Subject: Robot vacuum and mop for our web shop

Hello,

We sell floor care to households through our own web shop, and want a round robot that vacuums and mops in one pass. Our customers have pets, rugs and low furniture, and expect it to find its way in the dark. Plan for 200,000 a year, at no more than 140 euros from the factory, without the dock.

It must clean under furniture with 100 mm of headroom, turn round in an alcove 450 mm wide and climb sills of 40 mm. It should sweep room corners and mop up to the skirting on one side. Rugs with 8 mm pile must stay dry. We need at least 0.25 m/s, and room for 0.2 kg of grit. Rated power is 75 W; it should run for an hour at that, and last three years at an hour a day.

Each robot travels alone by parcel, so it may weigh 5 kg at most and must survive a 0.8 m drop in its box. The battery has to stay under 100 Wh, the limit for the simpler transport rules. Tangled hair is a common reason for returns: owners must be able to take out everything that sweeps or mops without tools. IEC 60335-2-2 applies.

The dock exists already. Its charging contacts are 75 mm apart, 61 mm above the floor, and give 20 V at 2 A. Two centring cones are 75 mm apart at a height of 34 mm, with the water nozzle midway between them. Its suction mouth, 28 by 13 mm, lies under the robot, 30 mm left of centre and 146.5 mm ahead of the robot's back.

The maker is a plastics moulder that assembles small appliances by hand. Its largest press closes with 650 tonnes, and its lines handle tapping screws in two diameters only.

Kind regards

---

**Low enough for the sofa, high enough to see**

Two demands pull against each other: 100 mm of headroom, and finding the way in the dark. A laser scanner works without light, but has to look out over the lid. The body needs 89 mm, and a scanner with a cap on top brings that to 111 mm. A fixed turret therefore fails. A camera alone would save the height but sees only ahead. I let the turret sink by 22 mm, until its cap is level with the lid. That also suits the parcel, because nothing then stands proud of the lid. An M4 lead screw of 0.7 mm pitch at 1,000 rpm lifts it at 11.7 mm/s, so in about 2 s, with 15 N rated for a turret of under 0.2 kg. The screw locks itself. A collar and washer on it pass a push on the cap into the chassis.

The 89 mm comes from stacking the bin over the two sweeping rollers. The rollers are 28 mm across, their housing ends at 31.5 mm, a bridge in the chassis at 44.4 mm, and the bin fills 45.4 to 83.8 mm. A bin at the back would need a duct past the wheels, and would take the mops' room. The inlet rises 21 mm above the bin's floor, so that grit doesn't fall back.

The roller housing hinges on the chassis and lifts the rollers by 4 to 7 mm. A silicone boot keeps the air path closed as it floats.

**Over a 40 mm sill**

A wheel can't pull itself over an edge that is higher than its axle. At 40 mm that rules out any wheel under 80 mm, and much larger ones would fill the body. I keep 70 mm wheels and add two climbing legs. Each has an 80 mm lever, pivoted 40 mm up and 45.5 mm behind the axle, with a roller of 11 mm radius at its tip. Swung to 77° below level, the roller reaches 80 × sin 77° + 11 − 40 = 49 mm below the wheels' raised position. A pawl stops it from rolling back, so the leg can push the robot forward.

I size the legs for the full 5 kg, 24.5 N on each. The roller meets a level floor with 74.6 mm of lever, which asks for 1.8 N m. A worm gear motor of 0.45 N m through 18 and 72 teeth is rated at 1.5 N m at the leg after losses, and 2.5 N m at peak. A full swing takes 1.8 s, so I accept the peak. At a pitch radius of 25.2 mm, 1.8 N m puts 71 N on a tooth 3 mm wide. With a form factor of 0.4 that is 71 / (3 × 0.7 × 0.4) = 85 MPa. Acetal yields at about 65, so the legs are die-cast in zinc, which yields at about 200 and also bears the peak's 118 MPa, with 1° of draft on the teeth and 1.5° on most other walls.

The wheels stand either side of the body's centre, so the robot turns on the spot. Each wheel's gear case is also its suspension arm, and drops the wheel by 30 mm. The train of 55 to 1 turns 4,500 rpm into 82 rpm, or 0.30 m/s. The rated 0.3 N m gives 8.6 N of push per wheel. At the 1 N m peak, the last acetal pinion sees 53 / (4.5 × 0.7 × 0.3) = 56 MPa. That is close to yield, so the controller must limit each wheel motor to 0.9 A. At about 26 mN m per ampere that is 23 mN m, or 1 N m at the wheel. The model's shunts still allow 1.5 A, which would mean 93 MPa, and must be changed before release.

**Corners, skirtings and rugs**

A round body can't reach a corner. With the bumper against both walls, the corner is 104 mm from the side brush's stowed axis, and the tufts reach 76 mm. Longer bristles would tangle more. Instead the brush swings out by 50° on an arm, which brings its axis to about 73 mm from the corner.

Two counter-rotating pads of 130 mm stand 130 mm apart and meet on the centre line. The right one swings out by 75°, and its edge then lies 178.3 mm from the middle, against 176.3 mm for the bumper. Torsion springs push both arms out, so that they give way to furniture. Motors pull them in with 0.27 N m, against about 0.14 N m from the springs.

Each pad is pressed down with an estimated 3.5 N. At a friction of 0.8 and a mean radius of 45 mm, that takes 0.13 N m, and the drive is rated at 0.3. A crank of 6 mm throw raises the pad 10.5 mm off the floor and lets it sink 1.5 mm into dips.

**What price and press decide**

140 euros doesn't allow a brushless motor on every axis. Wheels, mops, rollers and side brush get brushed motors, and all six trains share one moulded step gear (eleven per robot) and one sintered motor pinion (six). The fan stays brushless, since brushes wouldn't last three years at 40,000 rpm.

Most other pieces that we make are injection moulded, which 200,000 a year easily carries. PC-ABS V0 makes the shells and the chassis, glass-filled nylon the gear cases, acetal most of the gears. Most walls are 2 to 2.6 mm thick with 0.6° of draft, and lean about 4° where the mould halves shut on each other. Round guides and rod seats are reamed. The lid has the largest projected area: about 870 cm² at 0.5 t/cm² needs 435 t, so it can stay in one piece. Tapping screws are 2.2 and 2.9 mm; machine screws hold only the motors.

The battery is set by its 100 Wh limit. Eight 18650 cells, four in series and two in parallel, give 14.4 V × 6.4 Ah = 92 Wh. A third parallel row would make 138.

**Wires, water and the order of building**

The main board lies at the front and the water tank at the left rear, well apart. A standpipe drains any excess on to the left mop. Every lead or module has its own keyed socket, and leads cross moving joints in slack loops.

Wheel, mop, brush and turret units are built on the bench. The roller housing enters the chassis from below, and most other units drop in from above. Shells, top cover and bumper follow, then the battery and the bottom cover. Six screws give access to the battery later.

**Against the brief**

- Headroom 100 mm: met, 89 mm with the turret down.
- Alcove 450 mm: met. The pads' outer edges sweep a 380 mm circle, or 427 mm with the right one swung out.
- Sill 40 mm: the legs reach 49 mm; the climb itself is to be tested, above all whether the nose rises first.
- Corners: to be tested, as the tufts have only about 3 mm to spare.
- Skirting: about 2 mm to spare on the right as drawn; whether the tolerances of pad, arm and bumper leave any has to be worked out.
- Dry rugs: to be tested. The lifted pads clear the 8 mm pile by 2.5 mm if wheels and caster all sink right through it. A caster that sinks just 2 mm less than the wheels tips the pads' rear edges down on to the rug, and a wet pad may drip on it. So the pads need more lift before that test, and room for it under the chassis.
- Speed: met, 0.30 m/s at 14.4 V against 0.25.
- Grit: met. About 0.2 litres lie below the inlet's rim, and 0.2 kg takes some 0.13.
- An hour at 75 W: met on paper with a new battery, 92 / 75 = 1.2 h.
- Three years: missed by the battery, otherwise to be tested. The battery and the brushed motors are the likeliest to wear out. After 1,095 runs the pack would still need 75 / 92 = 82% of its capacity, but such cells usually fall to 80% within about 500. May it be replaced twice within the three years, so that each pack serves 365 runs?
- Mass: met, 4.5 kg against 5.
- Battery: met, 92 Wh.
- Parcel drop and IEC 60335-2-2: to be tested.
- No tools: missed. Pads, rollers and caster come out by hand, but one screw holds the side brush. A snap fit must replace that screw before release, and its grip on rugs has to be tested.
- Dock: met; contacts, cone sockets, water inlet and dust port sit at its dimensions, and charging at 16.8 V × 1.8 A = 30 W stays within its 40 W.
- Press and screws: met for the press, 435 t of 650, and for the two tapping diameters. The maker must still say whether its lines take the motors' machine screws.
- 140 euros: not costed; parts and assembly must be priced first. The brushed motors and shared gears serve it.
- Finding the way in the dark: met in open rooms. With the turret down the scanner is blind, and the front camera with its own lamps takes over, which is to be tested under dark furniture.

I also leave out two sensors. Nothing feels for headroom above the raised turret, which could strike furniture or jam under it, so it needs a contact switch before release. No cliff sensor looks behind, so reversing near stairs relies on the map. A fall could hurt someone on the stairs, so a fifth cliff sensor must look down at the rear before release; its room between the pads has to be worked out. The model below still has the side brush's screw, the 1.5 A shunts and the pads' present lift, and lacks both sensors.

design.py (build123d, millimetres) builds the pieces and their assembly, and ends with product, the parts list, where each made piece names the folder of its shop programs. Its other words: bodies: what moves as one, the first standing still; joins: how the copies of a body hold; joints: a tree, each at 0 in the pose drawn; stops: copies that meet at the end of a range; couples: gears, screws, belts and cables; followers: pushed along until they touch; rolls: how it runs on the floor; springs: their two ends; cables: drawn only; order: each copy with the way it comes from, and how far; show: about six seconds of the product at work; along: threaded on before the wire is fixed; bends: pressed aside as the other moves; limbs: a latch, tab or flap that bends as part of its piece; yearly: how many are made in a year; spec: the ratings, loads, sizes and flows of such a product; drives: what moves each axis; tools: tool points with their payload. Part 1 of 5:

FILE: design.py
"""Round robot vacuum and mop with a retracting lidar turret. x to its right, y forward, z up; it stands with the turret and the mops raised."""

import contextlib
import functools
import math

from build123d import *


def polar(r, angle, about=(0, 0)):
    return about[0] + r * math.cos(math.radians(angle)), about[1] + r * math.sin(math.radians(angle))


def heading(a, b):
    return math.degrees(math.atan2(b[1] - a[1], b[0] - a[0]))


def elbow(a, ra, b, rb, side):
    """The point ra from a and rb from b, to the left (1) or right (-1) of the line from a to b."""
    d = math.dist(a, b)
    return polar(ra, heading(a, b) + side * math.degrees(math.acos((ra * ra + d * d - rb * rb) / (2 * ra * d))), a)


def taper(length):
    """What the draft takes off a face over that length."""
    return abs(length) * math.tan(math.radians(DRAFT))


def both(*points):
    """Each point on the left and on the right."""
    return [(side * x, y) for x, y in points for side in (-1, 1)]


# ---------------------------------------------------------------- mouldings and screws
DRAFT = 0.6
SHUT_OFF = 4  # draft of windows in which the halves of a mould shut on each other
CAST_DRAFT, TOOTH_DRAFT = 1.5, 1  # die castings
WALL = 2
ROOT_R = WALL / 2  # inside corners between walls
SKIN = 2.6  # outer shells
SMALL = dict(boss=2.4, pilot=0.85, clear=1.2)  # radii for a tapping screw 2.2
LARGE = dict(boss=3.2, pilot=1.15, clear=1.6)  # radii for a tapping screw 2.9

# ---------------------------------------------------------------- body
BODY_R = 175
HEIGHT = 89
LID_FRONT_R = 164.3
LID_STEP_Y = -3
LID_UNDER = 86.2
SHELL_TOP = 85.8
INNER_R = 165  # chassis wall and cover skirt behind the bumper
RIM_R = 170  # chassis rim behind the shells
FLOOR_UNDER, FLOOR = 20, 22.8
WAIST = 44  # where the white cover meets the black chassis
COVER_UNDER, COVER_TOP = 83.8, 86
LEDGE_TOP, LEDGE_R, LEDGE_BACK, LEDGE_ROOT_R = 83, 148, -8, 0.8  # the cover's sunken front, on which the bumper slides
BELLY, BELLY_TOP = 12.4, 15  # the bottom cover's plate
BELLY_R, BELLY_REAR, CHIN_R, CHIN_SLOPE = 158.5, 62.8, 149, 30  # its front rises as a ramp for sills
MAGNETS = [*both((105, 92), (118, -92)), (0, -152)]
MAGNET_Z = 83.1
SHELL_AXIS = -38.3  # the middle of the right shell
SEAM_X = 55.2
SHELL_LUGS, PANEL_LUG = (-8, -31, -57.2), -81  # angles of the cover screws
LUG_R, LUG_UNDER, LUG_TOP = 164.5, 43, 45.2
REAR_POSTS = both(*[polar(LUG_R, a) for a in (*SHELL_LUGS, PANEL_LUG)])
FRONT_POSTS = both((156.3, 32), (67.5, 144.6))
VENT_BANKS, VENT_Z, VENT_PITCH, VENT_COUNT, VENT_W = ((-56.7, -41), (-69.9, -57.7)), 31.5, 5, 9, 2
SPEAKER_SPAN, SPEAKER_Z, SPEAKER_PITCH, SPEAKER_COUNT, SPEAKER_W = (-17.6, -12.3), 63, 3, 5, 1.6
SPEAKER_AT = (152.3, 67.5)  # in the shell's own frame
RUB_SPAN, RUB_TOP = (-48, -19.4), 27.3
REAR_WINDOW = (102, 14, 61)  # length, height, middle
CONTACT_X, CONTACT_L, CONTACT_H, CONTACT_T = 37.5, 20, 8.5, 0.4
DIMPLE_X, DIMPLE_Z, DIMPLE_R = 37.5, 34, 9
INLET_Z, INLET_R = 34, 6.5

# ---------------------------------------------------------------- bumper
BUMPER_LOW, BUMPER_TOP, BUMPER_END = 22.5, 88, -2
BUMPER_FOOT_R, BUMPER_TOP_R = 175.3, 174.6
BUMPER_TRAVEL = 3
BAND_R, BAND_TOP, RIB_PITCH, RIB_H = 151.5, 85.1, 3.6, 0.7
BAND_UNDER = BAND_TOP - WALL
BEAD_SPANS = ((2.5, 30), (64, 177.5))
NOTCH_AXIS, NOTCH_TOP = 46.5, 38.5
WALL_EYE = (40, 49.5, 15, 28)  # y, z, width, height
FRONT_WINDOW = (140, 30, 55)  # width, height, middle
BUMPER_PEGS = [polar(157, a) for a in (25, 90, 155)]
STRIP_SPAN, STRIP_SCREWS = (67, 174), [polar(170.7, a) for a in (80, 100, 130, 165)]
STRIP_UNDER, STRIP_BOSS_TOP = 17.7, 31
BUMPER_SPRING, BUMPER_SPRING_PEG = (55, 141, 34, 20), 10  # x, rear end, z, fitted length
FORK_AT, FORK_LUG, FORK_Z = (80, 132), 10.5, 73  # optical bumper switches

# ---------------------------------------------------------------- turret
TURRET_Y, TURRET_STROKE, TURRET_TOP = 95.5, 22, 111
CAP_R, FACE_R, BUTTON_R, FACE_T = 33.3, 30.9, 18, 0.5
LID_HOLE_R, LID_DISH_R = 35, 39.5
MICROPHONES = [polar(27.6, a) for a in (30, 150, 270)]
CAGE_R, CAGE_TOP = 32.5, 104.2
CARRIAGE_UNDER, CARRIAGE_TOP = 78.2, 80.2
CAGE_EARS = [polar(36, a) for a in (60, 120, 270)]
SCANNER_SCREWS, SCANNER_Z = [polar(23.5, a) for a in (90, 210, 330)], 85
TURRET_RODS, TURRET_NUT = both((36, 24.5)), (38, 37.5)  # from the turret's axis
TURRET_ROD_Z, TURRET_NUT_Z, GUIDE_R, ROD_SEAT_R = 35, 71.5, 2.05, 1.985
BUTTON_TRAVEL, KEYS = 0.25, [(0, 9.5), (0, -9.5)]
BUTTON_KEY_W, CAP_KEY_W = 1.6, 3  # ribs that keep the button from turning, and the lug that clocks the cap
TOWER_TOP, LEAD = 44, 0.7  # lead screw motors stand in towers of the chassis
THRUST_Z = TOWER_TOP + 1.5  # a washer on two ledges takes a push on the turret

# ---------------------------------------------------------------- gears and their cases
MODULE, SHIFT, BACKLASH, FACE = 0.7, 0.3, 0.07, 4.5
PINION_Z, STEP_Z, OUTPUT_Z, SOCKET_Z, IDLER_Z, SWING_Z = 12, 42, 54, 24, 16, 60
LEVELS = (2.8, 7.8, 12.8)  # the three stages, above the motor's face
CASE_DEPTH, PIN_Z, SHAFT_FLAT, GEAR_POCKET = 17.9, 0.9, 0.85, 1.2
STAGE, LAST_STAGE, SOCKET_STAGE, SWING_STAGE = (MODULE * (PINION_Z + z) / 2 for z in (STEP_Z, OUTPUT_Z, SOCKET_Z, SWING_Z))
CASE_ROOT_R = 0.9  # clears the first gear and the motor's rim
SLEEVE_R = 16  # the sleeve round a motor is the pivot of its case
SWING_PLATE = 11.2  # from a case's back to the face of its swing motor
SWING_LUG, SWING_LUG_R, SWING_FACE = (175, 185), 17.4, FACE - 0.2  # on the sleeve; the swing gear draws the arm in by it
SWING_POST_R, SWING_PEG_R, SWING_PEG, SWING_PEG_AHEAD = 27, 25, 1.6, 200  # a spring pushes the arm out by its post, from a fixed peg
SWING_COIL_R, SWING_WIRE, SWING_PITCH, SWING_PRELOAD = 19.2, 1.2, 1.25, 120  # 0.14 N m with the arm in, 0.05 with the mop out
LIFT, OVERTRAVEL = 10.5, 1.5  # cranks raise the mops and the deck, and let them sink below the level floor
CRANK_THROW, CRANK_PIN_R, CRANK_WEB = (LIFT + OVERTRAVEL) / 2, 1.5, 2.4
CRANK_REST = math.degrees(math.acos(1 - OVERTRAVEL / CRANK_THROW))  # from bottom centre to floor level
CRANK_STOP, CRANK_STOP_UNDER = (3.7, 8.5), 2.1  # a post beside and below a crank's axis
BRACKET_AXIS, BRACKET_BOSS, BRACKET_T, BRACKET_HOLES, BRACKET_PILOT = 8.5, 4.75, 1.5, (9, 18), 13.5
N20_SHAFT, N20_SCREWS = 9, both((4.5, 0))

# ---------------------------------------------------------------- wheels and legs: x to the rear, y up, z outward from the arm's back
WHEEL_R, WHEEL_W, RIM_OUT = 35, 18, 30
ARM_X, WHEEL_MID = 126, -10
WHEEL_GEARS = [(0, 0), (STAGE, 0), (2 * STAGE, 0), (2 * STAGE + LAST_STAGE, 0)]
ARM = WHEEL_GEARS[3][0]
WHEEL_EARS = [(x, side * y) for x, y in ((13, 17.2), (45, 19.7)) for side in (1, -1)]
WHEEL_DROP = 29.5  # degrees, 30 mm at the axle
NOSE_AT, NOSE_R, NOSE_BEVEL = (10, 0), 19.2, (3.2, 1.4)  # the nose of the arm's cover is bevelled, so wide and deep, where it passes the chassis wall
STOP_R, STOP_ANGLE = 25, 85
SPRING_PEG, SPRING_POST, SPRING_Z, SPRING_PEG_TOP = (-10, 37), (74, 37), 6.5, 10.2
DROP_PEG, DROP_PEG_R, PLUNGER_TIP, PLUNGER_PRESS = (36, 118), 2.2, 7.3, 1.4  # the peg's radius and angle on the arm; it reaches the switch in the last 2 mm of the drop
DROPPED_PEG = polar(DROP_PEG[0], DROP_PEG[1] - WHEEL_DROP)
DROP_SWITCH = (DROPPED_PEG[0] + DROP_PEG_R + PLUNGER_TIP - PLUNGER_PRESS, DROP_PEG[0], -9.5)
SWITCH_CLAMP, SWITCH_T = (DROP_SWITCH[0] + 0.9, DROP_SWITCH[1] - 9.4), 5.8
HOUSING_BACK = -31.5
LEG_AT, LEG_Z, LEG_SWING = (ARM + 45.5, 5), -27.8, 65  # the leg lies forward, lands ahead of the centre of mass and swings on until the wheel is over the edge of a step
LEG_FOOT, LEG_BLADE, LEG_WEB, LEG_HUB, LEG_PIVOT_R = polar(80, 192), 2.6, 3, 5.8, 4  # from the leg's pivot
LEG_PINION_Z, SECTOR_Z, SECTOR_SPAN, LEG_PINION_FACE = 18, 72, (67.5, 192.5), 5
LEG_MOTOR = polar(MODULE * (LEG_PINION_Z + SECTOR_Z) / 2, 138, LEG_AT)
LEG_STOP_R, LEG_STOP_ANGLE = 15, 165
LEG_STOP = polar(LEG_STOP_R, LEG_STOP_ANGLE, LEG_AT)
LEG_ROLLER_R, LEG_RIM_R, LEG_ROLLER_W = 11, 9.2, 4.2
RATCHET_TEETH, RATCHET_R, PAWL_T, PAWL_PEG_R = 12, (7.2, 7.9), 2, 4.6
WORM_HOLES, WORM_SCREW_SUNK = [(x, y) for x in (-8, 25) for y in (-9, 9)], 0.8
LEG_SCREWS = [(LEG_MOTOR[0] - x, LEG_MOTOR[1] + y) for x, y in WORM_HOLES]
HOUSING_FEET, HOUSING_FOOT_Z = [(84, 55.8), (86, -45)], 52  # on the chassis

# ---------------------------------------------------------------- roller deck: y, z of the robot
ROLLER_R, ROLLER_SPAN, ROLLER_TWIST = 14, (-86, 79), 35
ROLLERS = [(4, 14.2), (33, 14.2)]
DECK_FACE, DECK_LEFT, DECK_LOW, ARCH_R = 81, -93, 4.2, 17.3
DECK_GEAR = polar(SOCKET_STAGE, 150, ROLLERS[0])
DECK_MOTOR = polar(STAGE, 161, DECK_GEAR)
IDLER_APART, IDLER_STAGE = 11.6, MODULE * (IDLER_Z + SOCKET_Z) / 2
IDLERS = [(18.5 + side * IDLER_APART / 2, ROLLERS[0][1] + math.sqrt(IDLER_STAGE**2 - (14.5 - IDLER_APART / 2) ** 2)) for side in (-1, 1)]
DECK_CASE_DEPTH = 12.9
DECK_CASE_SCREWS, DECK_COVER_SCREWS = [(-16.3, 11.5), (47.5, 28.5)], [(18.5, 6.6), (37, 26.5), (-35, 22.5)]
DECK_PIVOT, DECK_ARMS, DECK_SADDLES, DECK_SCREWS = (-31, 26.5), (-54.5, 20.5), ((-60.3, -66.1), (22.3, 31.3)), [(-62.3, -25.2), (28.3, -25.2)]
DECK_TAB_X = -3.7
DECK_LIFT = (8.5, 63.2, FLOOR + BRACKET_BOSS + BRACKET_AXIS)  # the face of the lift motor
DECK_TAB_Z = DECK_LIFT[2] + CRANK_THROW + CRANK_PIN_R - LIFT
GUARD_HOOKS, GUARD_SPRING = (-62, 48), 44
GUARD_NOSE, INLET_GAP = (60.5, 8.2), (-36, 22, 7)  # y, z of the ramp's top; x, x and height of the gap for crumbs
ROLLER_BUSH, IDLE_BUSH = (10, 13, 3.5), (4, 7, 4)
END_CAP_EDGE_R = ROOT_R - 0.2  # clears the root of the deck's end wall
MOUTH, BOOT_HOLE = (-24, 9, 24, 27), 9  # the hole in the bridge is so much wider all round

# ---------------------------------------------------------------- side brush
BRUSH_AT, BRUSH_PHASE = (115, 92), 90.5
BRUSH_PIVOT, BRUSH_BACK, BRUSH_SWING, BRUSH_LIFT = (76, 116), 36.4, 50, 10
BRUSH_ARM = math.dist(BRUSH_AT, BRUSH_PIVOT)
BRUSH_FOLD = 10  # the first gear lies inboard, so that the swung arm leaves the bumper its whole travel
BRUSH_GEARS = [(0, 0), polar(STAGE, BRUSH_FOLD), elbow(polar(STAGE, BRUSH_FOLD), STAGE, (BRUSH_ARM, 0), SOCKET_STAGE, -1), (BRUSH_ARM, 0)]
BRUSH_EARS = [polar(14.6, 180, polar(5, BRUSH_FOLD)), (10, -16.5), (31, 18.1)]
HANGER_ANGLE = 38
BRUSH_PINION = polar(SWING_STAGE, 250, BRUSH_PIVOT)
BRUSH_RODS, BRUSH_NUT, BRUSH_ROD_Z = [(60, 81), (82, 81)], (71, 70), 24
TUFT_ROOT, TUFT_L, TUFT_SWEEP, TUFT_Z, TUFT_DIP = (22, 9), 53, -11, 5.2, 4.4
TUFT_HOLE, TUFT_DEPTH = 2.2, 5

# ---------------------------------------------------------------- mops
MOP_X, MOP_Y, PAD_R, PAD_T, DISC_R = 65, -107, 65, 5, 62  # the pads meet on the centre line
DISC_SLOTS, DISC_TOP = 42, 8.3
MOP_PIVOT, MOP_BACK, MOP_SWING = (82, -70), 44.8, 75  # swung out, the pad passes the bumper's side line
LEFT_MOP_WAY, MOP_POST_ANGLE, MOP_BOSS_R = -97, -20, 12.4
MOP_ARM = math.dist(MOP_PIVOT, (MOP_X, MOP_Y))
MOP_GEARS = [(0, 0), polar(STAGE, 65), elbow(polar(STAGE, 65), STAGE, (MOP_ARM, 0), LAST_STAGE, 1), (MOP_ARM, 0)]
MOP_EARS = [(17, -9), polar(18.2, 88, MOP_GEARS[2]), polar(18.2, 175, MOP_GEARS[1]), polar(22.5, 40, MOP_GEARS[3])]
MOP_LIFT_ANGLE, MOP_LIFT_FACE = 129, 18.6
MOP_CAP_Z = -(BRACKET_BOSS + BRACKET_AXIS + CRANK_THROW + CRANK_PIN_R)
MOP_PINION = polar(SWING_STAGE, 10, MOP_PIVOT)
MOP_BRACKET_POSTS = [(126, -62), (140, -58)]
SPINDLE_AF, SPINDLE_Z, STEM_AF, MOP_SPRING_Z = 10, (5.8, 22.8), 7, -2.5
MOP_SEAT_R, MOP_SEAT_DEPTH = 10.48, 4.3  # for a bearing 6702, in the cover
MOP_JOURNAL = (7.53, LEVELS[2] + FACE + 0.9, SPINDLE_Z[1] - 0.4)  # and on the gear, 0.06 tight: radius, shoulder, end
MOP_GEAR_TOP, MOP_GEAR_BORE_R = MOP_SPRING_Z - 1.5, 3.5
NOZZLES = [(-66, -146), (79, -141)]

# ---------------------------------------------------------------- inside the chassis
BRIDGE = (-87.7, -40, 87.7, 53)  # the roof over the roller deck, on which the bin stands
BRIDGE_WING = (93.9, 46.5)  # x, y to which it runs on to the wheel housings
WELL_REAR, WELL_FRONT = (109, -42.3, 146, -39.7, 67.5), (-145, 80.4, -97, 83, 60)  # walls of the wheel wells, and their tops
WELL_SIDE = 150  # the boss of the arm's cover passes this edge as the wheel drops
BRIDGE_UNDER, BRIDGE_TOP = 42, 44.4
ROLLER_LEAD, ROLLER_LEAD_TOP = (32, -44, 40, -37.5), 36  # a notch in its rear wall
BATTERY_BAY, BATTERY_ROOF, BATTERY_LEAD, BATTERY_LEAD_TOP = (-86, 73.2, 51, 112.6), 53.6, (-96, 85, -83, 101), 40
CASTER_Y, CASTER_WELL_R, CASTER_ROOF, CASTER_TRAIL, CASTER_R, CASTER_SOCKET = 138, 19.5, 31, 5, 11, 42
CASTER_SKID = [(CASTER_WELL_R, 19), (2, 3.8), (-8, 3.8), (-13, 8)]  # y, z of the fork's lower edge: a ramp leads a sill to the roller
CASTER_GROOVE = (3.25 / 2, CASTER_SOCKET + 0.1, CASTER_SOCKET + 2)  # for an O-ring 3 x 0.8, past which the caster pulls out by hand
BIN, BIN_NOSE, BIN_Z = (-66, -42, 66, 52), (-40, -58, 40, -36), (45.4, 83.8)
BIN_WELL_UNDER, BIN_FLOOR = 47, 47.8
BIN_CATCHES, CATCH_Z, CATCH_HALF = [(BIN[3], 1), (BIN_NOSE[1], -1)], BIN_Z[1] - 14, 6  # y and the way outward
GASKET_T = 1.5  # foam, squeezed by a third
BIN_OUTLET, DUST_PORT, FLAP_TAB, FLAP_T = (-20, -55, 20, -47), (-44, -35, -16, -22), 4.6, 0.8
FAN_AT, FAN_R, FAN_LUGS = (0, -103), 32, (90, 215, 270)
DUCT_SCREWS = [*both((28.5, -68)), (58, -147)]
TANK = [(-108.5, -43), (-156, -43), (-148, -66), (-132.5, -84), (-125, -104), (-108.5, -120)]  # 80 ml
TANK_TOP, TANK_SCREWS, TANK_PORTS, TANK_VENT = 75.5, [(-138, -50), (-119, -91)], [(-120, -76), (-130, -66)], (-143, -53)
PORT_ENDS = (TANK_TOP - 2.6, FLOOR + 3.3)  # the inlet, and the dip pipe to the pump
OVERFLOW, OVERFLOW_TOP = (-113.4, -101), TANK_TOP - 3  # a standpipe that drains on to the left mop
NIPPLE = 6  # barbed, for 3 x 2 silicone tube
PUMP_AT, PUMP_LUG = (-21, -143), 22
CLIFFS = [(-34, 148.5, 180), (34, 148.5, 0), (-156, 8, -90), (156, 8, -90)]  # x, y, direction of the lug
CLIFF_LUG, CLIFF_Z = 11.5, 28
CARPET_AT = (-62, 124.6)
CAMERA_POSTS, CAMERA_Z = both((12, 143)), 44
BELLY_SCREWS = [(-112, 90), (-96, 108), *both((27, 121)), (-62, 68.2), (48, 68.2)]
FLOOR_RIBS = [((-88, 104), (-125, 104)), ((-104, 82), (-104, 125)), ((-120, 82), (-120, 104)), ((-84, 114), (-84, 138)), ((145, -41), (162, -41)), *[((x, -41), (x, y)) for x, y in MOP_BRACKET_POSTS], (MOP_BRACKET_POSTS[1], (157, -58)), ((12, -124), (12, -166)), ((12, -146), (54, -146)), ((34, -138), (34, -160))]
BOARD_Z, BOARD_T = 64, 1.6
BOARD = [(-38, 57), (-92, 57), (-92, 83), (-136, 83), (-118, 108), (-98, 126), (-80, 138), (-61, 138), (-61, 147), (-40, 155), (-18, 159), (18, 159), (44, 153), (44, 141), (31, 141), (26, 136), (26, 132), (-24, 132), (-28, 127), (-42, 127), (-42, 112), (-38, 108)]
BOARD_SCREWS = [(-85, 79), (-43, 79), (-107, 105), *both((19.5, 138))]
SOCKETS = {  # x, y and turn of the keyed sockets on the main board, one for each lead or module; the battery's is underneath
    "battery": (-113, 89, 0), "dock": (-125, 87.5, 0), "fan": (-70, 76, 0), "roller": (-55, 61.5, 0), "deck lift": (-45, 61.5, 0), "pump": (-55, 68.5, 0), "speaker": (-46.5, 68.5, 0),
    "left wheel": (-83, 61, 0), "left leg": (-67.5, 61, 0), "left drop": (-116, 101.5, 0), "left mop": (-85, 68, 0), "right mop": (-73, 68, 0), "mop swing": (-63.5, 68, 0),
    "right wheel": (27, 146, 0), "right leg": (11, 146, 0), "right drop": (39, 146, 0), "brush": (-7, 137, 0), "brush lift": (7, 137, 0), "turret lift": (-4, 146, 0),
    "lidar": (-42, 88.5, 90), "keys": (-42, 100.5, 90), "camera": (-15, 154.5, 0), "dock sensor": (-54, 76, 0),
    "left cliff": (-104, 113, 0), "right cliff": (13, 154.5, 0), "front left cliff": (-26, 153.5, 0), "front right cliff": (-5, 154.5, 0),
    "carpet": (-35, 151.5, 0), "wall": (22, 153.5, 0), "left bumper": (-44, 149, 0), "right bumper": (4, 154.5, 0),
}


# ================================================================ outlines
def disc(r, *centres):
    with BuildSketch() as outline:
        with Locations(*(centres or [(0, 0)])):
            Circle(r)
    return outline.sketch


def ring(inner, outer, *centres):
    return disc(outer, *centres) - disc(inner, *centres)


def poly(points, r=0):
    with BuildSketch() as outline:
        area = sum(a[0] * b[1] - b[0] * a[1] for a, b in zip(points, [*points[1:], points[0]]))
        Polygon(*(points if area > 0 else points[::-1]), align=None)
        if r:
            fillet(outline.vertices(), r)
    return outline.sketch


def rect(x0, y0, x1, y1, r=0, grow=0):
    x0, x1 = sorted((x0, x1))
    return poly([(x0 - grow, y0 - grow), (x1 + grow, y0 - grow), (x1 + grow, y1 + grow), (x0 - grow, y1 + grow)], r)


def pad(centre, w, h, r=0):
    return rect(centre[0] - w / 2, centre[1] - h / 2, centre[0] + w / 2, centre[1] + h / 2, r)


def hexagon(across_flats):
    return poly([polar(across_flats / math.sqrt(3), 60 * k) for k in range(6)])


def hull(circles, grow=0):
    """The belt round circles (centre, radius)."""
    circles, runs = [(c, r + grow) for c, r in circles], []
    for a, ra in circles:
        for b, rb in circles:
            if math.dist(a, b) > abs(ra - rb) + 1e-6:
                out = heading(a, b) - math.degrees(math.acos((ra - rb) / math.dist(a, b)))
                nx, ny = polar(1, out)
                if all((c[0] - a[0]) * nx + (c[1] - a[1]) * ny + r <= ra + 1e-6 for c, r in circles):
                    runs.append((round(out % 360, 5) % 360, -math.dist(a, b), a, ra, b, rb))
    runs = sorted({run[0]: run for run in sorted(runs, reverse=True)}.values())
    with BuildSketch() as outline:
        with BuildLine():
            for (out, _, a, ra, b, rb), after in zip(runs, [*runs[1:], runs[0]]):
                Line(polar(ra, out, a), polar(rb, out, b))
                ThreePointArc(polar(rb, out, b), polar(rb, out + (after[0] - out) % 360 / 2, b), polar(rb, after[0], b))
        make_face()
    return outline.sketch


def slot(a, b, r):
    return hull([(a, r), (b, r)])


def arc_slot(radius, start, end, r, about=(0, 0)):
    with BuildSketch() as outline:
        SlotArc(Edge.make_three_point_arc(*[polar(radius, a, about) for a in (start, (start + end) / 2, end)]), 2 * r)
    return outline.sketch


def stop_slot(radius, start, end, about=(0, 0), boss=LARGE["boss"] + 0.05, play=0.2):
    """A boss runs in it with side play, and meets its ends at both angles."""
    short = math.degrees(play / radius)
    return arc_slot(radius, start + short, end - short, boss + play, about)


def wedge(start, end):
    return poly([(0, 0), *[polar(400, start + (end - start) * k / 4) for k in range(5)]])


def ahead(y):
    return rect(-200, y, 200, 200)


def d_bore(r, flat):
    return disc(r) - rect(-r, flat, r, r + 1)


@functools.cache
def teeth(count):
    """Involute teeth, one on +x. Pinions are shifted out and wheels in, so centre distances stay standard."""
    shift = SHIFT if count < 20 else -SHIFT
    pitch, pressure = MODULE * count / 2, math.radians(20)
    base, tip, root = pitch * math.cos(pressure), pitch + MODULE * (1 + shift), pitch - MODULE * (1.25 - shift)
    involute = lambda a: math.tan(a) - a
    thick = MODULE * (math.pi / 2 + 2 * shift * math.tan(pressure)) - BACKLASH
    half = lambda r: math.degrees(thick / (2 * pitch) + involute(pressure) - involute(math.acos(min(base / r, 1))))
    flank, edges = [max(base, root), (max(base, root) + tip) / 2, tip], []
    for k in range(count):
        mid = 360 * k / count
        for side in (-1, 1):
            edges.append(Edge.make_three_point_arc(*[polar(r, mid + side * half(r)) for r in flank]))
            if base > root:
                edges.append(Edge.make_line(polar(root, mid + side * half(base)), polar(base, mid + side * half(base))))
        edges.append(Edge.make_line(polar(tip, mid - half(tip)), polar(tip, mid + half(tip))))
        edges.append(Edge.make_line(polar(root, mid + half(flank[0])), polar(root, mid + 360 / count - half(flank[0]))))
    return Sketch([Face(Wire(edges))])


def bin_outline(grow=0):
    (x0, y0, x1, y1), (n0, tail, n1, _) = BIN, BIN_NOSE
    corners = [(x0 - grow, y1 + grow), (x0 - grow, y0 - grow), (n0 - grow, y0 - grow), (n0 - grow, tail - grow)]
    return poly([*corners, *[(-x, y) for x, y in corners[::-1]]], 4.5)


# ================================================================ features, added to the part that is being built
def drafted(outline, z0, z1, draft=DRAFT, on=Plane.XY):
    """The outline drawn from z0 to z1 of a plane, narrowing on the way."""
    solids = []
    for face in outline.faces():
        solid = Solid.extrude(face.moved(Location((0, 0, z0))), (0, 0, z1 - z0))
        if draft:
            solid = solid.draft([f for f in solid.faces() if abs(f.normal_at().Z) < 0.5], Plane((0, 0, z0), z_dir=(0, 0, z1 - z0)), draft)
        solids.append(solid.moved(Location(on)))
    return solids


groups = []


@contextlib.contextmanager
def feature_group():
    """Adds all that rises in it, and then cuts all that sinks."""
    groups.append({Mode.ADD: [], Mode.SUBTRACT: []})
    yield
    for mode, solids in groups.pop().items():
        if solids:
            add(solids, mode=mode)


def feature(solids, mode=Mode.ADD):
    if groups:
        groups[-1][mode] += solids
    else:
        add(solids, mode=mode)


def rise(outline, z0, z1, draft=DRAFT, on=Plane.XY):
    feature(drafted(outline, z0, z1, draft, on))


def sink(outline, z0, z1, draft=DRAFT, on=Plane.XY):
    feature(drafted(outline, z0, z1, draft, on), Mode.SUBTRACT)


def keep(outline, z0, z1, draft=0, on=Plane.XY):
    add(drafted(outline, z0, z1, draft, on), mode=Mode.INTERSECT)


def bore(r, centres, z0, z1, on=Plane.XY):
    sink(disc(r, *centres), z0, z1, 0, on)


def lead_in(r, centres, z, way, size=0.3):
    """Chamfers the mouths of bores that open at z and run toward way."""
    sink(disc(r + size, *centres), z, z + way * size, 45)


def inside_corners(part):
    """The edges at which two faces of a part meet in a hollow of 30 degrees or more."""
    beside = {}
    for face in part.faces():
        for edge in face.edges():
            beside.setdefault(edge, []).append(face.normal_at(edge @ 0.5))
    return [edge for edge, (one, *_, other) in ((edge, normals * 2) for edge, normals in beside.items()) if one.get_angle(other) > 30 and part.part.is_inside(edge @ 0.5 + (one - other) * 0.05)]


def round_roots(part, z, way, radius=ROOT_R, where=lambda edge: True):
    """Rounds the inside corners at the feet of the walls that rise from the level z toward way."""
    faces = part.faces()
    floor = {edge for face in faces.filter_by(Plane.XY) if abs(face.center().Z - z) < 1e-4 and face.normal_at().Z * way > 0 for edge in face.edges()}
    feet = [edge for face in faces if (face.center().Z - z) * way > radius / 2 for edge in face.edges() if edge in floor]
    fillet([edge for edge in feet if where(edge)], radius)


def rooted(outline, z0, z1, plate=None):
    """Walls that rise from z0 with rounded roots, where the plate that they stand on leaves room."""
    plate, way = plate or disc(BODY_R), math.copysign(1, z1 - z0)
    border = plate.faces()[0].outer_wire().moved(Pos(0, 0, z0))
    with BuildPart(mode=Mode.PRIVATE) as walls:
        add(drafted(disc(BODY_R), z0 - way, z0, 0) + drafted(outline, z0, z1))
        round_roots(walls, z0, way, where=lambda edge: edge.is_closed or border.distance_to(edge @ 0.5) > ROOT_R)
        add(drafted(plate, z0, z1, 0), mode=Mode.INTERSECT)
    feature(walls.part.solids())


def bosses(centres, z0, z1, screw, depth=None):
    """Bosses from z0 to z1 with pilot holes for tapping screws."""
    way, depth = math.copysign(1, z1 - z0), depth or abs(z1 - z0)
    rise(disc(screw["boss"] + taper(z1 - z0), *centres), z0, z1)
    sink(disc(screw["pilot"] + taper(depth / 2), *centres), z1, z1 - way * depth)


def revolved(profile, start=0, end=360):
    """A profile of (radius, z) turned about z."""
    return Solid.revolve((Plane.XZ * poly(profile)).faces()[0], end - start, Axis.Z).rotate(Axis.Z, start)


def spin(profile, start=0, end=360, mode=Mode.ADD):
    feature([revolved(profile, start, end)], mode)


FRONT = Plane.XZ  # x, z of the robot; its normal points to the rear
SIDE = Plane.YZ  # y, z of the robot; its normal points to the right


# ================================================================ skin
def make_lid():
    with BuildPart() as lid:
        spin([(0, LID_UNDER), (BODY_R, LID_UNDER), (BODY_R, HEIGHT - 1.2), (BODY_R - 0.4, HEIGHT - 0.8), (LID_FRONT_R + 0.3, HEIGHT), (0, HEIGHT)])
        step = [(LID_FRONT_R - 1, LID_STEP_Y + 1), (LID_FRONT_R + 20, LID_STEP_Y - 20), (LID_FRONT_R + 20, 200)]
        sink(poly([*step, *[(-x, y) for x, y in step[::-1]]]) - disc(LID_FRONT_R), 80, 90, 0)  # room for the bumper's band
        with Locations((0, TURRET_Y)):
            spin([(0, 80), (LID_HOLE_R, 80), (LID_HOLE_R, HEIGHT - 0.9), (LID_DISH_R, HEIGHT), (0, HEIGHT)], mode=Mode.SUBTRACT)
        rise(ring(3.05, 4.6, *MAGNETS), LID_UNDER, MAGNET_Z, 0)
    return lid.part


def bumper_radius(z):
    return BUMPER_FOOT_R + (BUMPER_TOP_R - BUMPER_FOOT_R) * (z - BUMPER_LOW) / (BUMPER_TOP - BUMPER_LOW)


def bumper_layer(inner, outer, start=0, end=180):
    """What lies between two depths under the bumper's face."""
    return revolved([(bumper_radius(z) - depth, z) for z, depth in ((BUMPER_LOW, inner), (BUMPER_LOW, outer), (BUMPER_TOP, outer), (BUMPER_TOP, inner))], start, end)


def front_window_outline(grow=0):
    width, height, z = FRONT_WINDOW
    return pad((0, z), width + 2 * grow, height + 2 * grow, 8 + grow)


def wall_eye_outline(grow=0):
    y, z, width, height = WALL_EYE
    return pad((y, z), width + 2 * grow, height + 2 * grow, 7 + grow)


def notch_outline():
    """The brush arm swings out here."""
    return poly([(-52, 10), (-40, NOTCH_TOP), (34.5, NOTCH_TOP), (61, 10)], 6)


def make_bumper():
    inside, count = lambda z: bumper_radius(z) - SKIN, int(BODY_R / RIB_PITCH)
    end = [(LID_FRONT_R + 7.3, BUMPER_END), (LID_FRONT_R - 0.5, BUMPER_END + 7.8), (140, BUMPER_END + 7.8)]
    ends = poly([(200, -30), (200, BUMPER_END), *end, *[(-x, y) for x, y in end[::-1]], (-200, BUMPER_END), (-200, -30)])
    spring_x, spring_y, spring_z, spring_length = BUMPER_SPRING
    with BuildPart() as bumper:
        spin([(inside(BUMPER_LOW), BUMPER_LOW), (BUMPER_FOOT_R, BUMPER_LOW), (bumper_radius(BUMPER_TOP - 0.4), BUMPER_TOP - 0.4), (BUMPER_TOP_R - 0.4, BUMPER_TOP), (BUMPER_TOP_R - 2.4, BUMPER_TOP), (BUMPER_TOP_R - 2.7, BAND_TOP), (BAND_R, BAND_TOP), (BAND_R, BAND_UNDER), (inside(BAND_UNDER), BAND_UNDER)], -3, 183)
        round_roots(bumper, BAND_UNDER, -1, where=lambda edge: edge.geom_type == GeomType.CIRCLE)
        with feature_group():
            for start, stop in BEAD_SPANS:  # rubbing bead along the lower edge
                spin([(BODY_R - 1, BUMPER_LOW), (BODY_R + 1.5, BUMPER_LOW), (BODY_R + 1.4, BUMPER_LOW + 2.8), (BODY_R - 1, BUMPER_LOW + 5.8)], start, stop)
            for x, y in both(FORK_AT):  # flags for the bumper switches
                rise(rect(x - 0.8, y + 1, x + 0.8, y + 5.5), BAND_UNDER, FORK_Z + 3.5)
            for x in (-spring_x, spring_x):  # seats of the return springs
                feature([drafted(rect(x - 3.5, spring_y + spring_length, x + 3.5, BODY_R), BUMPER_LOW, spring_z + 4)[0] & bumper_layer(12, 1)])
                sink(rect(x - 1.7, spring_y + spring_length + 1.8, x + 1.7, spring_y + spring_length + 4), BUMPER_LOW, spring_z + 2.2)
            for place in STRIP_SCREWS:
                rise(slot(place, polar(1.3, heading((0, 0), place), place), SMALL["boss"] + 0.1), BUMPER_LOW, STRIP_BOSS_TOP)
            bore(SMALL["pilot"], STRIP_SCREWS, BUMPER_LOW, STRIP_BOSS_TOP - 1.2)
            sink(ends, 0, 100, 0)
            sink(notch_outline(), 140, 180, 0, SIDE.rotated((0, 0, NOTCH_AXIS)))
            sink(wall_eye_outline(0.7), 174, 163, 8, SIDE)
            sink(front_window_outline(0.3), -180, -150, DRAFT, FRONT)
            for (x, y), play in zip(BUMPER_PEGS, (0.6, 0.15, 0.6)):  # the middle peg guides it
                sink(slot((x, y + play), (x, y + BUMPER_TRAVEL - play), 2.6 + play), 80, 90, 0)
        crests = [(k * RIB_PITCH / 2, BAND_TOP + 0.05 + RIB_H * (k % 2)) for k in range(-2 * count, 2 * count + 1)]
        ribs = drafted(poly([(crests[0][0], BAND_TOP - 1), *crests, (crests[-1][0], BAND_TOP - 1)]), 10, -BODY_R, 0, FRONT)[0]
        add(ribs & drafted(ring(LID_FRONT_R - 1.2, BUMPER_TOP_R - 2) - ends, 80, 90, 0)[0])  # the ribbed band
    return bumper.part


def make_bumper_strip():
    with BuildPart() as strip:  # hooks under the chassis and keeps the bumper down
        spin([(162, STRIP_UNDER), (173.6, STRIP_UNDER), (174.6, FLOOR_UNDER), (174.7, BUMPER_LOW), (173, BUMPER_LOW), (172.9, FLOOR_UNDER - 0.3), (162, FLOOR_UNDER - 0.3)], *STRIP_SPAN)
        rise(disc(2.5, *STRIP_SCREWS), STRIP_UNDER + 1, BUMPER_LOW)
        sink(disc(SMALL["clear"] + 0.05, *STRIP_SCREWS), STRIP_UNDER, BUMPER_LOW)
    return strip.part


def make_front_window():
    with BuildPart() as window:
        add(bumper_layer(SKIN + 0.1, 0.1, 50, 130) & drafted(front_window_outline(-0.2), -180, -150, 0, FRONT)[0])
        add(bumper_layer(SKIN + 1.3, SKIN + 0.05, 50, 130) & drafted(front_window_outline(2) - front_window_outline(-1.5), -180, -140, 0, FRONT)[0])
    return window.part


def make_wall_window():
    with BuildPart() as window:
        add(bumper_layer(SKIN + 1.4, SKIN + 0.05, 0, 30))
        keep(wall_eye_outline(2.5), 150, 180, 0, SIDE)
    return window.part


def shell_profile(low):
    """The side wall, rounded in toward its lower edge."""
    r = BODY_R - RIM_R - 0.4
    with BuildSketch(Plane.XZ) as profile:
        with BuildLine():
            Polyline((BODY_R, low + r), (BODY_R, SHELL_TOP), (BODY_R - SKIN, SHELL_TOP), (BODY_R - SKIN, low + r))
            RadiusArc((BODY_R - SKIN, low + r), (BODY_R - r, low + SKIN), r - SKIN)
            Line((BODY_R - r, low + SKIN), (BODY_R - r, low))
            RadiusArc((BODY_R - r, low), (BODY_R, low + r), -r)
        make_face()
    return profile.sketch.faces()[0]


def across(angle):
    """Where an angle of the robot lies across the right shell, which is built about its own middle."""
    return BODY_R * math.sin(math.radians(angle - SHELL_AXIS))


def rub_outline(grow=0):
    a, b = map(across, RUB_SPAN)
    return poly([(a - grow, 15), (a - grow, RUB_TOP - 4), (a + 4, RUB_TOP + grow), (b - 4, RUB_TOP + grow), (b + grow, RUB_TOP - 3), (b + grow, 15)])


def lug_places(angles, axis):
    return [polar(LUG_R, a - axis) for a in angles]


PANEL_LUGS = lug_places((PANEL_LUG, -180 - PANEL_LUG), -90)


def shell_lugs(places):
    for x, y in places:
        blade = drafted(rect(y - 4.2, LUG_UNDER, y + 4.2, LUG_TOP, 0, taper(16)), x + 20, x - 5, DRAFT, SIDE)[0]
        add(blade & drafted((disc(4.1, (x, y)) + rect(x, y - 5, x + 20, y + 5)) & disc(BODY_R - 1), 0, 90, 0)[0])
    bore(LARGE["clear"], places, LUG_UNDER - 1, LUG_TOP + 1)


@functools.cache
def side_shell():
    own = Rot(0, 0, -SHELL_AXIS)
    with BuildPart() as shell:
        add(Solid.revolve(shell_profile(FLOOR_UNDER), 74, Axis.Z).rotate(Axis.Z, -37))
        rise(own * (poly([(INNER_R + 0.3, -5.8), (INNER_R + 0.3, -8.9), (175, -18.6), (175, -15.5)]) & disc(BODY_R - 1)), FLOOR_UNDER + 2.4, SHELL_TOP, 0)  # return toward the bumper's gap
        sink(own * (poly([(160, -0.5), (190, -30.5), (190, 20), (160, 20)]) + rect(0, -190, SEAM_X + 0.15, -150)), 0, 90, 0)
        shell_lugs(lug_places(SHELL_LUGS, SHELL_AXIS))
        fillet([edge for edge in inside_corners(shell) if edge.length > 5], ROOT_R)  # roots of the lugs and the return
    return shell.part


def make_right_shell():
    with BuildPart() as shell:
        add(side_shell())
        seat_x, seat_y = SPEAKER_AT
        add(drafted(ring(9.2, 11.4, (seat_y, SPEAKER_Z)), 175, seat_x, DRAFT, SIDE)[0] & drafted(disc(BODY_R - 1), 0, 90, 0)[0])  # speaker seat
        slots = [(span, VENT_Z + k * VENT_PITCH, VENT_W / 2) for span in VENT_BANKS for k in range(VENT_COUNT)]
        slots += [(SPEAKER_SPAN, SPEAKER_Z + (k - (SPEAKER_COUNT - 1) / 2) * SPEAKER_PITCH, SPEAKER_W / 2) for k in range(SPEAKER_COUNT)]
        cutters = [drafted(slot((across(a) + r, z), (across(b) - r, z), r + 0.1), 180, 140, DRAFT, SIDE)[0] for (a, b), z, r in slots]
        add(cutters, mode=Mode.SUBTRACT)
        sink(rub_outline(0.15), 140, 180, 0, SIDE)
    return shell.part


def make_left_shell():
    with BuildPart() as shell:  # plain
        add(mirror(side_shell(), Plane.XZ, mode=Mode.PRIVATE))
    return shell.part


def make_rub_strip():
    low, inside = FLOOR_UNDER + 0.2, BODY_R - SKIN - 0.05
    with BuildPart() as strip:
        spin([(inside, low), (BODY_R + 1.5, low + 0.1), (BODY_R + 1.9, low + 1), (BODY_R + 1.9, low + 2.4), (BODY_R + 0.5, low + 3.4), (BODY_R + 0.4, RUB_TOP + 1), (inside, RUB_TOP + 1)], -15, 25)
        keep(rub_outline(0.15), 155, 180, DRAFT, SIDE)
        start, stop = (a - SHELL_AXIS for a in RUB_SPAN)
        spin([(inside - 1.6, low + 4.5), (inside + 0.04, low + 4.5), (inside + 0.04, RUB_TOP - 0.2), (inside, RUB_TOP - 0.2), (inside, RUB_TOP + 2.8), (inside - 1.6, RUB_TOP + 2.8)], start + 2, stop - 2)  # tongue behind the shell
    return strip.part


def rear_window_outline(grow=0):
    length, height, z = REAR_WINDOW
    return slot(((height - length) / 2, z), ((length - height) / 2, z), height / 2 + grow)


def make_rear_panel():
    """Built with its middle on +x."""
    length = math.degrees(math.asin(SEAM_X / BODY_R)) + 2
    with BuildPart() as panel:
        add(Solid.revolve(shell_profile(FLOOR_UNDER - 2), 2 * length, Axis.Z).rotate(Axis.Z, -length))
        keep(rect(100, -SEAM_X, 200, SEAM_X), 0, 90)
        sink(rect(-31, SHELL_TOP - 2.2, 31, 95, 2), 160, 180, 0, SIDE)  # finger gap under the lid
        for side in (-1, 1):  # the lifted mops pass under its corners
            sink(poly([(side * 43, FLOOR_UNDER - 2.1), (side * 52, FLOOR_UNDER), (side * 60, FLOOR_UNDER), (side * 60, 10)]), 150, 180, 0, SIDE)
        sink(rear_window_outline(0.1), 150, 180, 0, SIDE)
        shell_lugs(PANEL_LUGS)
        sockets = [(y, DIMPLE_Z, DIMPLE_R) for y in (-DIMPLE_X, DIMPLE_X)] + [(0, INLET_Z, INLET_R)]
        for y, z, r in sockets:  # the dock's two centring cones and its water nozzle enter here
            face = math.sqrt(BODY_R**2 - y * y)
            add(drafted(disc(r + 3.1, (y, z)), face + 2, face - 6.5, 28, SIDE)[0] & drafted(disc(BODY_R - 1), 0, 90, 0)[0])
            sink(disc(r + 1.6, (y, z)), face + 3, face - 4.5, 28, SIDE)
        rise(disc(3.6, (0, INLET_Z)), BODY_R - 6, BODY_R - 11, DRAFT, SIDE)
        bore(2.25, [(0, INLET_Z)], BODY_R, BODY_R - 12, SIDE)
    return panel.part


def contact_place(side):
    """The middle of a contact's back, and its lean, on the rear window."""
    return Location((0, 0, REAR_WINDOW[2]), (0, 0, side * math.degrees(math.asin(CONTACT_X / BODY_R)))) * Pos(BODY_R - 0.5, 0, 0)


def make_rear_window():
    with BuildPart() as window:
        spin([(BODY_R - SKIN - 0.2, 40), (BODY_R - 0.1, 40), (BODY_R - 0.1, 80), (BODY_R - SKIN - 0.2, 80)], -25, 25)
        keep(rear_window_outline(), 150, 180, 0, SIDE)
        flange = revolved([(BODY_R - SKIN - 1.3, 40), (BODY_R - SKIN - 0.05, 40), (BODY_R - SKIN - 0.05, 80), (BODY_R - SKIN - 1.3, 80)], -25, 25)
        add(flange & drafted(rear_window_outline(2) - rear_window_outline(-1), 150, 180, 0, SIDE)[0])
        for side in (-1, 1):
            with Locations(contact_place(side)):
                sink(slot((CONTACT_H / 2 - CONTACT_L / 2, 0), (CONTACT_L / 2 - CONTACT_H / 2, 0), CONTACT_H / 2 + 0.1), 0, 1, -14, SIDE)
            sink(pad((side * (CONTACT_X - 0.5), REAR_WINDOW[2] - CONTACT_H / 2), 5.6, 1.8), 180, 160, 0, SIDE)  # the tail passes here
    return window.part


def make_contact():
    """Its back on z = 0, its solder tail bent down at -y."""
    edge, t = -CONTACT_H / 2, CONTACT_T
    with BuildPart() as contact:
        rise(slot((CONTACT_H / 2 - CONTACT_L / 2, 0), (CONTACT_L / 2 - CONTACT_H / 2, 0), CONTACT_H / 2), 0, t, 0)
        rise(ring(t, 2 * t, (edge, -t)) & rect(edge - 2, -t, edge, 2), -2, 2, 0, SIDE)
        rise(rect(edge - 2 * t, -7, edge - t, -t), -2, 2, 0, SIDE)
    return contact.part


def on_turret(points):
    return [(x, y + TURRET_Y) for x, y in points]


def catch_notches():
    """Room in the bin's well for the catches of its lid."""
    return [rect(-CATCH_HALF - 3.8, min(y - 2 * way, y + 5 * way), CATCH_HALF + 3.8, max(y - 2 * way, y + 5 * way)) for y, way in BIN_CATCHES]

def make_top_cover():
    under, back, skirt = LEDGE_TOP - WALL, LEDGE_BACK, INNER_R - 0.2
    corner = [(skirt - 0.5, back + WALL), (skirt - 0.5, back - 0.7), (skirt + 20, back - 21.2), (skirt + 20, -200)]
    rear = disc(BODY_R - SKIN - 0.3) & poly([*corner, *[(-x, y) for x, y in corner[::-1]]])
    with BuildPart() as cover:
        rise(ring(LEDGE_R - 1, INNER_R), under, LEDGE_TOP, 0)
        rise(ring(INNER_R - 2.7, INNER_R), under, WAIST + 0.2)  # skirt behind the bumper
        round_roots(cover, under, -1)
        for end, draft in ((LEDGE_TOP, 0), (WAIST, -DRAFT)):
            sink(rect(-200, -200, 200, back), under, end, draft)
        with feature_group():
            rise(disc(LEDGE_R) + rear, COVER_UNDER, COVER_TOP, 0)
            rise(((disc(LEDGE_R) + rear) - disc(LEDGE_R - WALL)) & ahead(back), under, COVER_UNDER, 0)
            sink(rect(-33, 140, 33, 170), WAIST, 63)  # camera
            sink(wedge(27, 62) & ring(150, 170), WAIST, BRUSH_BACK + BRUSH_LIFT + 2.5)  # the lifted brush arm
            sink(pad((160, WALL_EYE[0] + 2), 12, 10), WAIST, 54)  # wall sensor lead
            rise(bin_outline(3.4), COVER_UNDER, BIN_WELL_UNDER)
            sink(bin_outline(0.5), BIN_WELL_UNDER, COVER_TOP, -DRAFT)
            bore(CAP_R + 0.7, [(0, TURRET_Y)], 80, 90)
            bore(2.3, on_turret(TURRET_RODS), COVER_UNDER, COVER_TOP - 0.9)
            for x, y in both(FORK_AT):
                sink(rect(x - 1.6, y - 2.8, x + 1.6, y + 6.3), 80, 90, 0)
            rise(disc(5.2, *REAR_POSTS), COVER_UNDER, LUG_TOP)  # screw wells
            for side in (-1, 1):  # ribs that bear on the wheel housings and close the wells
                rise(rect(side * 108, -35, side * 109.6, 44), COVER_UNDER, WHEEL_R + 41.1)
        round_roots(cover, LEDGE_TOP, 1, LEDGE_ROOT_R, lambda edge: edge.length > LEDGE_R)
        round_roots(cover, COVER_UNDER, -1, where=lambda edge: abs(edge.center().Y - back) > 1)
        with feature_group():
            for notch in catch_notches():
                sink(notch, COVER_TOP, CATCH_Z - 4, SHUT_OFF)
            rise(disc(5.2, *FRONT_POSTS), under, LUG_TOP)
            sink(disc(3.5, *REAR_POSTS, *FRONT_POSTS), COVER_TOP, LUG_TOP + WALL)
            bore(LARGE["clear"], REAR_POSTS + FRONT_POSTS, LUG_TOP, LUG_TOP + WALL)
            rise(disc(6.6, *MAGNETS), COVER_UNDER, MAGNET_Z - 1.6)
            rise(disc(4.6, *MAGNETS), MAGNET_Z - 1.6, MAGNET_Z - 4.4, 0)
            bore(4.8, MAGNETS, COVER_TOP, MAGNET_Z)  # these locate the lid
            lead_in(4.8, MAGNETS, COVER_TOP, -1, 0.6)
            bore(3.05, MAGNETS, MAGNET_Z, MAGNET_Z - 3)
            rise(disc(2.5, *BUMPER_PEGS), LEDGE_TOP, BAND_TOP + 0.7, 0)
            bore(1.1, BUMPER_PEGS, under, BAND_TOP - 0.6)
            bosses(both((FORK_AT[0] - FORK_LUG, FORK_AT[1])), under, FORK_Z + 1.6, SMALL)
            stop = BRUSH_BACK + SWING_PLATE + BRUSH_LIFT + 0.1  # ends the side brush's lift
            rise(disc(4.4, BRUSH_RODS[1]), COVER_UNDER, stop)
            sink(disc(2.5, BRUSH_RODS[1]), stop, COVER_UNDER)
    return cover.part


def belly_outline(grow=0):
    return poly([(-88.5 - grow, BELLY_REAR - grow), (82 + grow, BELLY_REAR - grow), (82 + grow, 78 + grow), (57 + grow, 92 + grow), (57 + grow, 200), (-200, 200), (-200, 82 - grow), (-88.5 - grow, 82 - grow)], 4) & disc(BELLY_R + grow)


def over_chin(z):
    """What lies above the belly and its ramp, from that height."""
    return revolved([(0, z), (CHIN_R, z), polar(20, CHIN_SLOPE, (CHIN_R, z)), (CHIN_R, 40), (0, 40)])


def make_bottom_cover():
    with BuildPart() as cover:  # closes the battery bay
        rise(belly_outline(), BELLY, FLOOR_UNDER)
        hollow = drafted(belly_outline(-1.8), FLOOR_UNDER, BELLY_TOP)[0]
        add(hollow.fillet(0.9, hollow.faces().sort_by(Axis.Z)[0].edges()) & over_chin(BELLY_TOP), mode=Mode.SUBTRACT)
        rise(disc(CASTER_WELL_R + 2.4, (0, CASTER_Y)) & disc(158), BELLY_TOP, FLOOR_UNDER)
        sink(disc(CASTER_WELL_R + 0.6, (0, CASTER_Y)), FLOOR_UNDER, BELLY)
        for x, y, _ in CLIFFS[:2]:
            sink(rect(x - 7.5, y - 4.5, x + 7.5, 165, 2), FLOOR_UNDER, BELLY)
        bore(7.2, [CARPET_AT], BELLY, FLOOR_UNDER)
        bore(LARGE["clear"], BELLY_SCREWS, BELLY, BELLY_TOP)
        sink(rect(-15, CASTER_Y, 15, 170), BELLY, FLOOR_UNDER, -DRAFT)
        add(over_chin(BELLY), mode=Mode.INTERSECT)
    return cover.part


# ================================================================ chassis
def case_circles(gears, last):
    """What a gear case's wall runs round: the motor's screws and three gears."""
    tip = lambda count: MODULE * (count / 2 + 1 - SHIFT)
    return [(polar(5, heading(gears[0], gears[1])), 14), (gears[1], tip(STEP_Z) + 2.4), (gears[2], tip(STEP_Z) + 2.4), (gears[3], tip(last) + 2.5)]


def seen_from_above(point, pivot, direction):
    """A point of a gear case that hangs with its motor up, in the robot's x and y."""
    return polar(math.hypot(*point), direction - heading((0, 0), point), pivot)


MOP_WAY, BRUSH_WAY = heading(MOP_PIVOT, (MOP_X, MOP_Y)), heading(BRUSH_PIVOT, BRUSH_AT)
MOP_WAYS, MOP_PIVOTS = (LEFT_MOP_WAY, MOP_WAY), [polar(-MOP_ARM, LEFT_MOP_WAY, (-MOP_X, MOP_Y)), MOP_PIVOT]
LEFT_MOP_SCREWS, LEFT_MOP_SCREW_Z = [seen_from_above(p, MOP_PIVOTS[0], LEFT_MOP_WAY) for p in MOP_EARS[:2]], FLOOR_UNDER + 2
TOWERS = [on_turret([TURRET_NUT])[0], BRUSH_NUT]
CLIFF_SCREWS = [polar(CLIFF_LUG, a, (x, y)) for x, y, a in CLIFFS]
PUMP_SCREWS = [(PUMP_AT[0] + side * PUMP_LUG, PUMP_AT[1]) for side in (-1, 1)]
*DECK_LIFT_PEGS, DECK_LIFT_SCREW = [(DECK_LIFT[0] + x, DECK_LIFT[1]) for x in (*BRACKET_HOLES, BRACKET_PILOT)]
DECK_LIFT_SCREW_Z = FLOOR + 1.3
FAN_SCREWS = [polar(FAN_R + 4, a, FAN_AT) for a in FAN_LUGS]


def air_channel(grow=0):
    return slot(FAN_AT, (0, -20), 22 + grow) - ahead(BRIDGE[1] - 4.4 + grow * 1.2)


def floor_windows():
    """Notches for the leads of roller motor, battery and lead screw motors, and slots under the pegs of the bumper springs."""
    notches = [(rect(*ROLLER_LEAD), ROLLER_LEAD_TOP), (rect(*BATTERY_LEAD), BATTERY_LEAD_TOP), *[(rect(x - 12.8, y - 2.6, x, y + 2.6), 28) for x, y in TOWERS]]
    x, rear, z, _ = BUMPER_SPRING
    slots = [drafted(rect(side * x - 1, rear - 1, side * x + 1, rear + BUMPER_SPRING_PEG), z - 2, FLOOR_UNDER, -SHUT_OFF)[0] & drafted(ahead(rear), 0, z, 0)[0] for side in (-1, 1)]
    return [drafted(outline, FLOOR_UNDER, top, SHUT_OFF)[0] for outline, top in notches] + slots


def posts(centres, top):
    """Tall screw posts, cored from below."""
    bosses(centres, FLOOR, top, LARGE, 10.5)
    sink(disc(2, *centres), FLOOR_UNDER, top - 12.2)
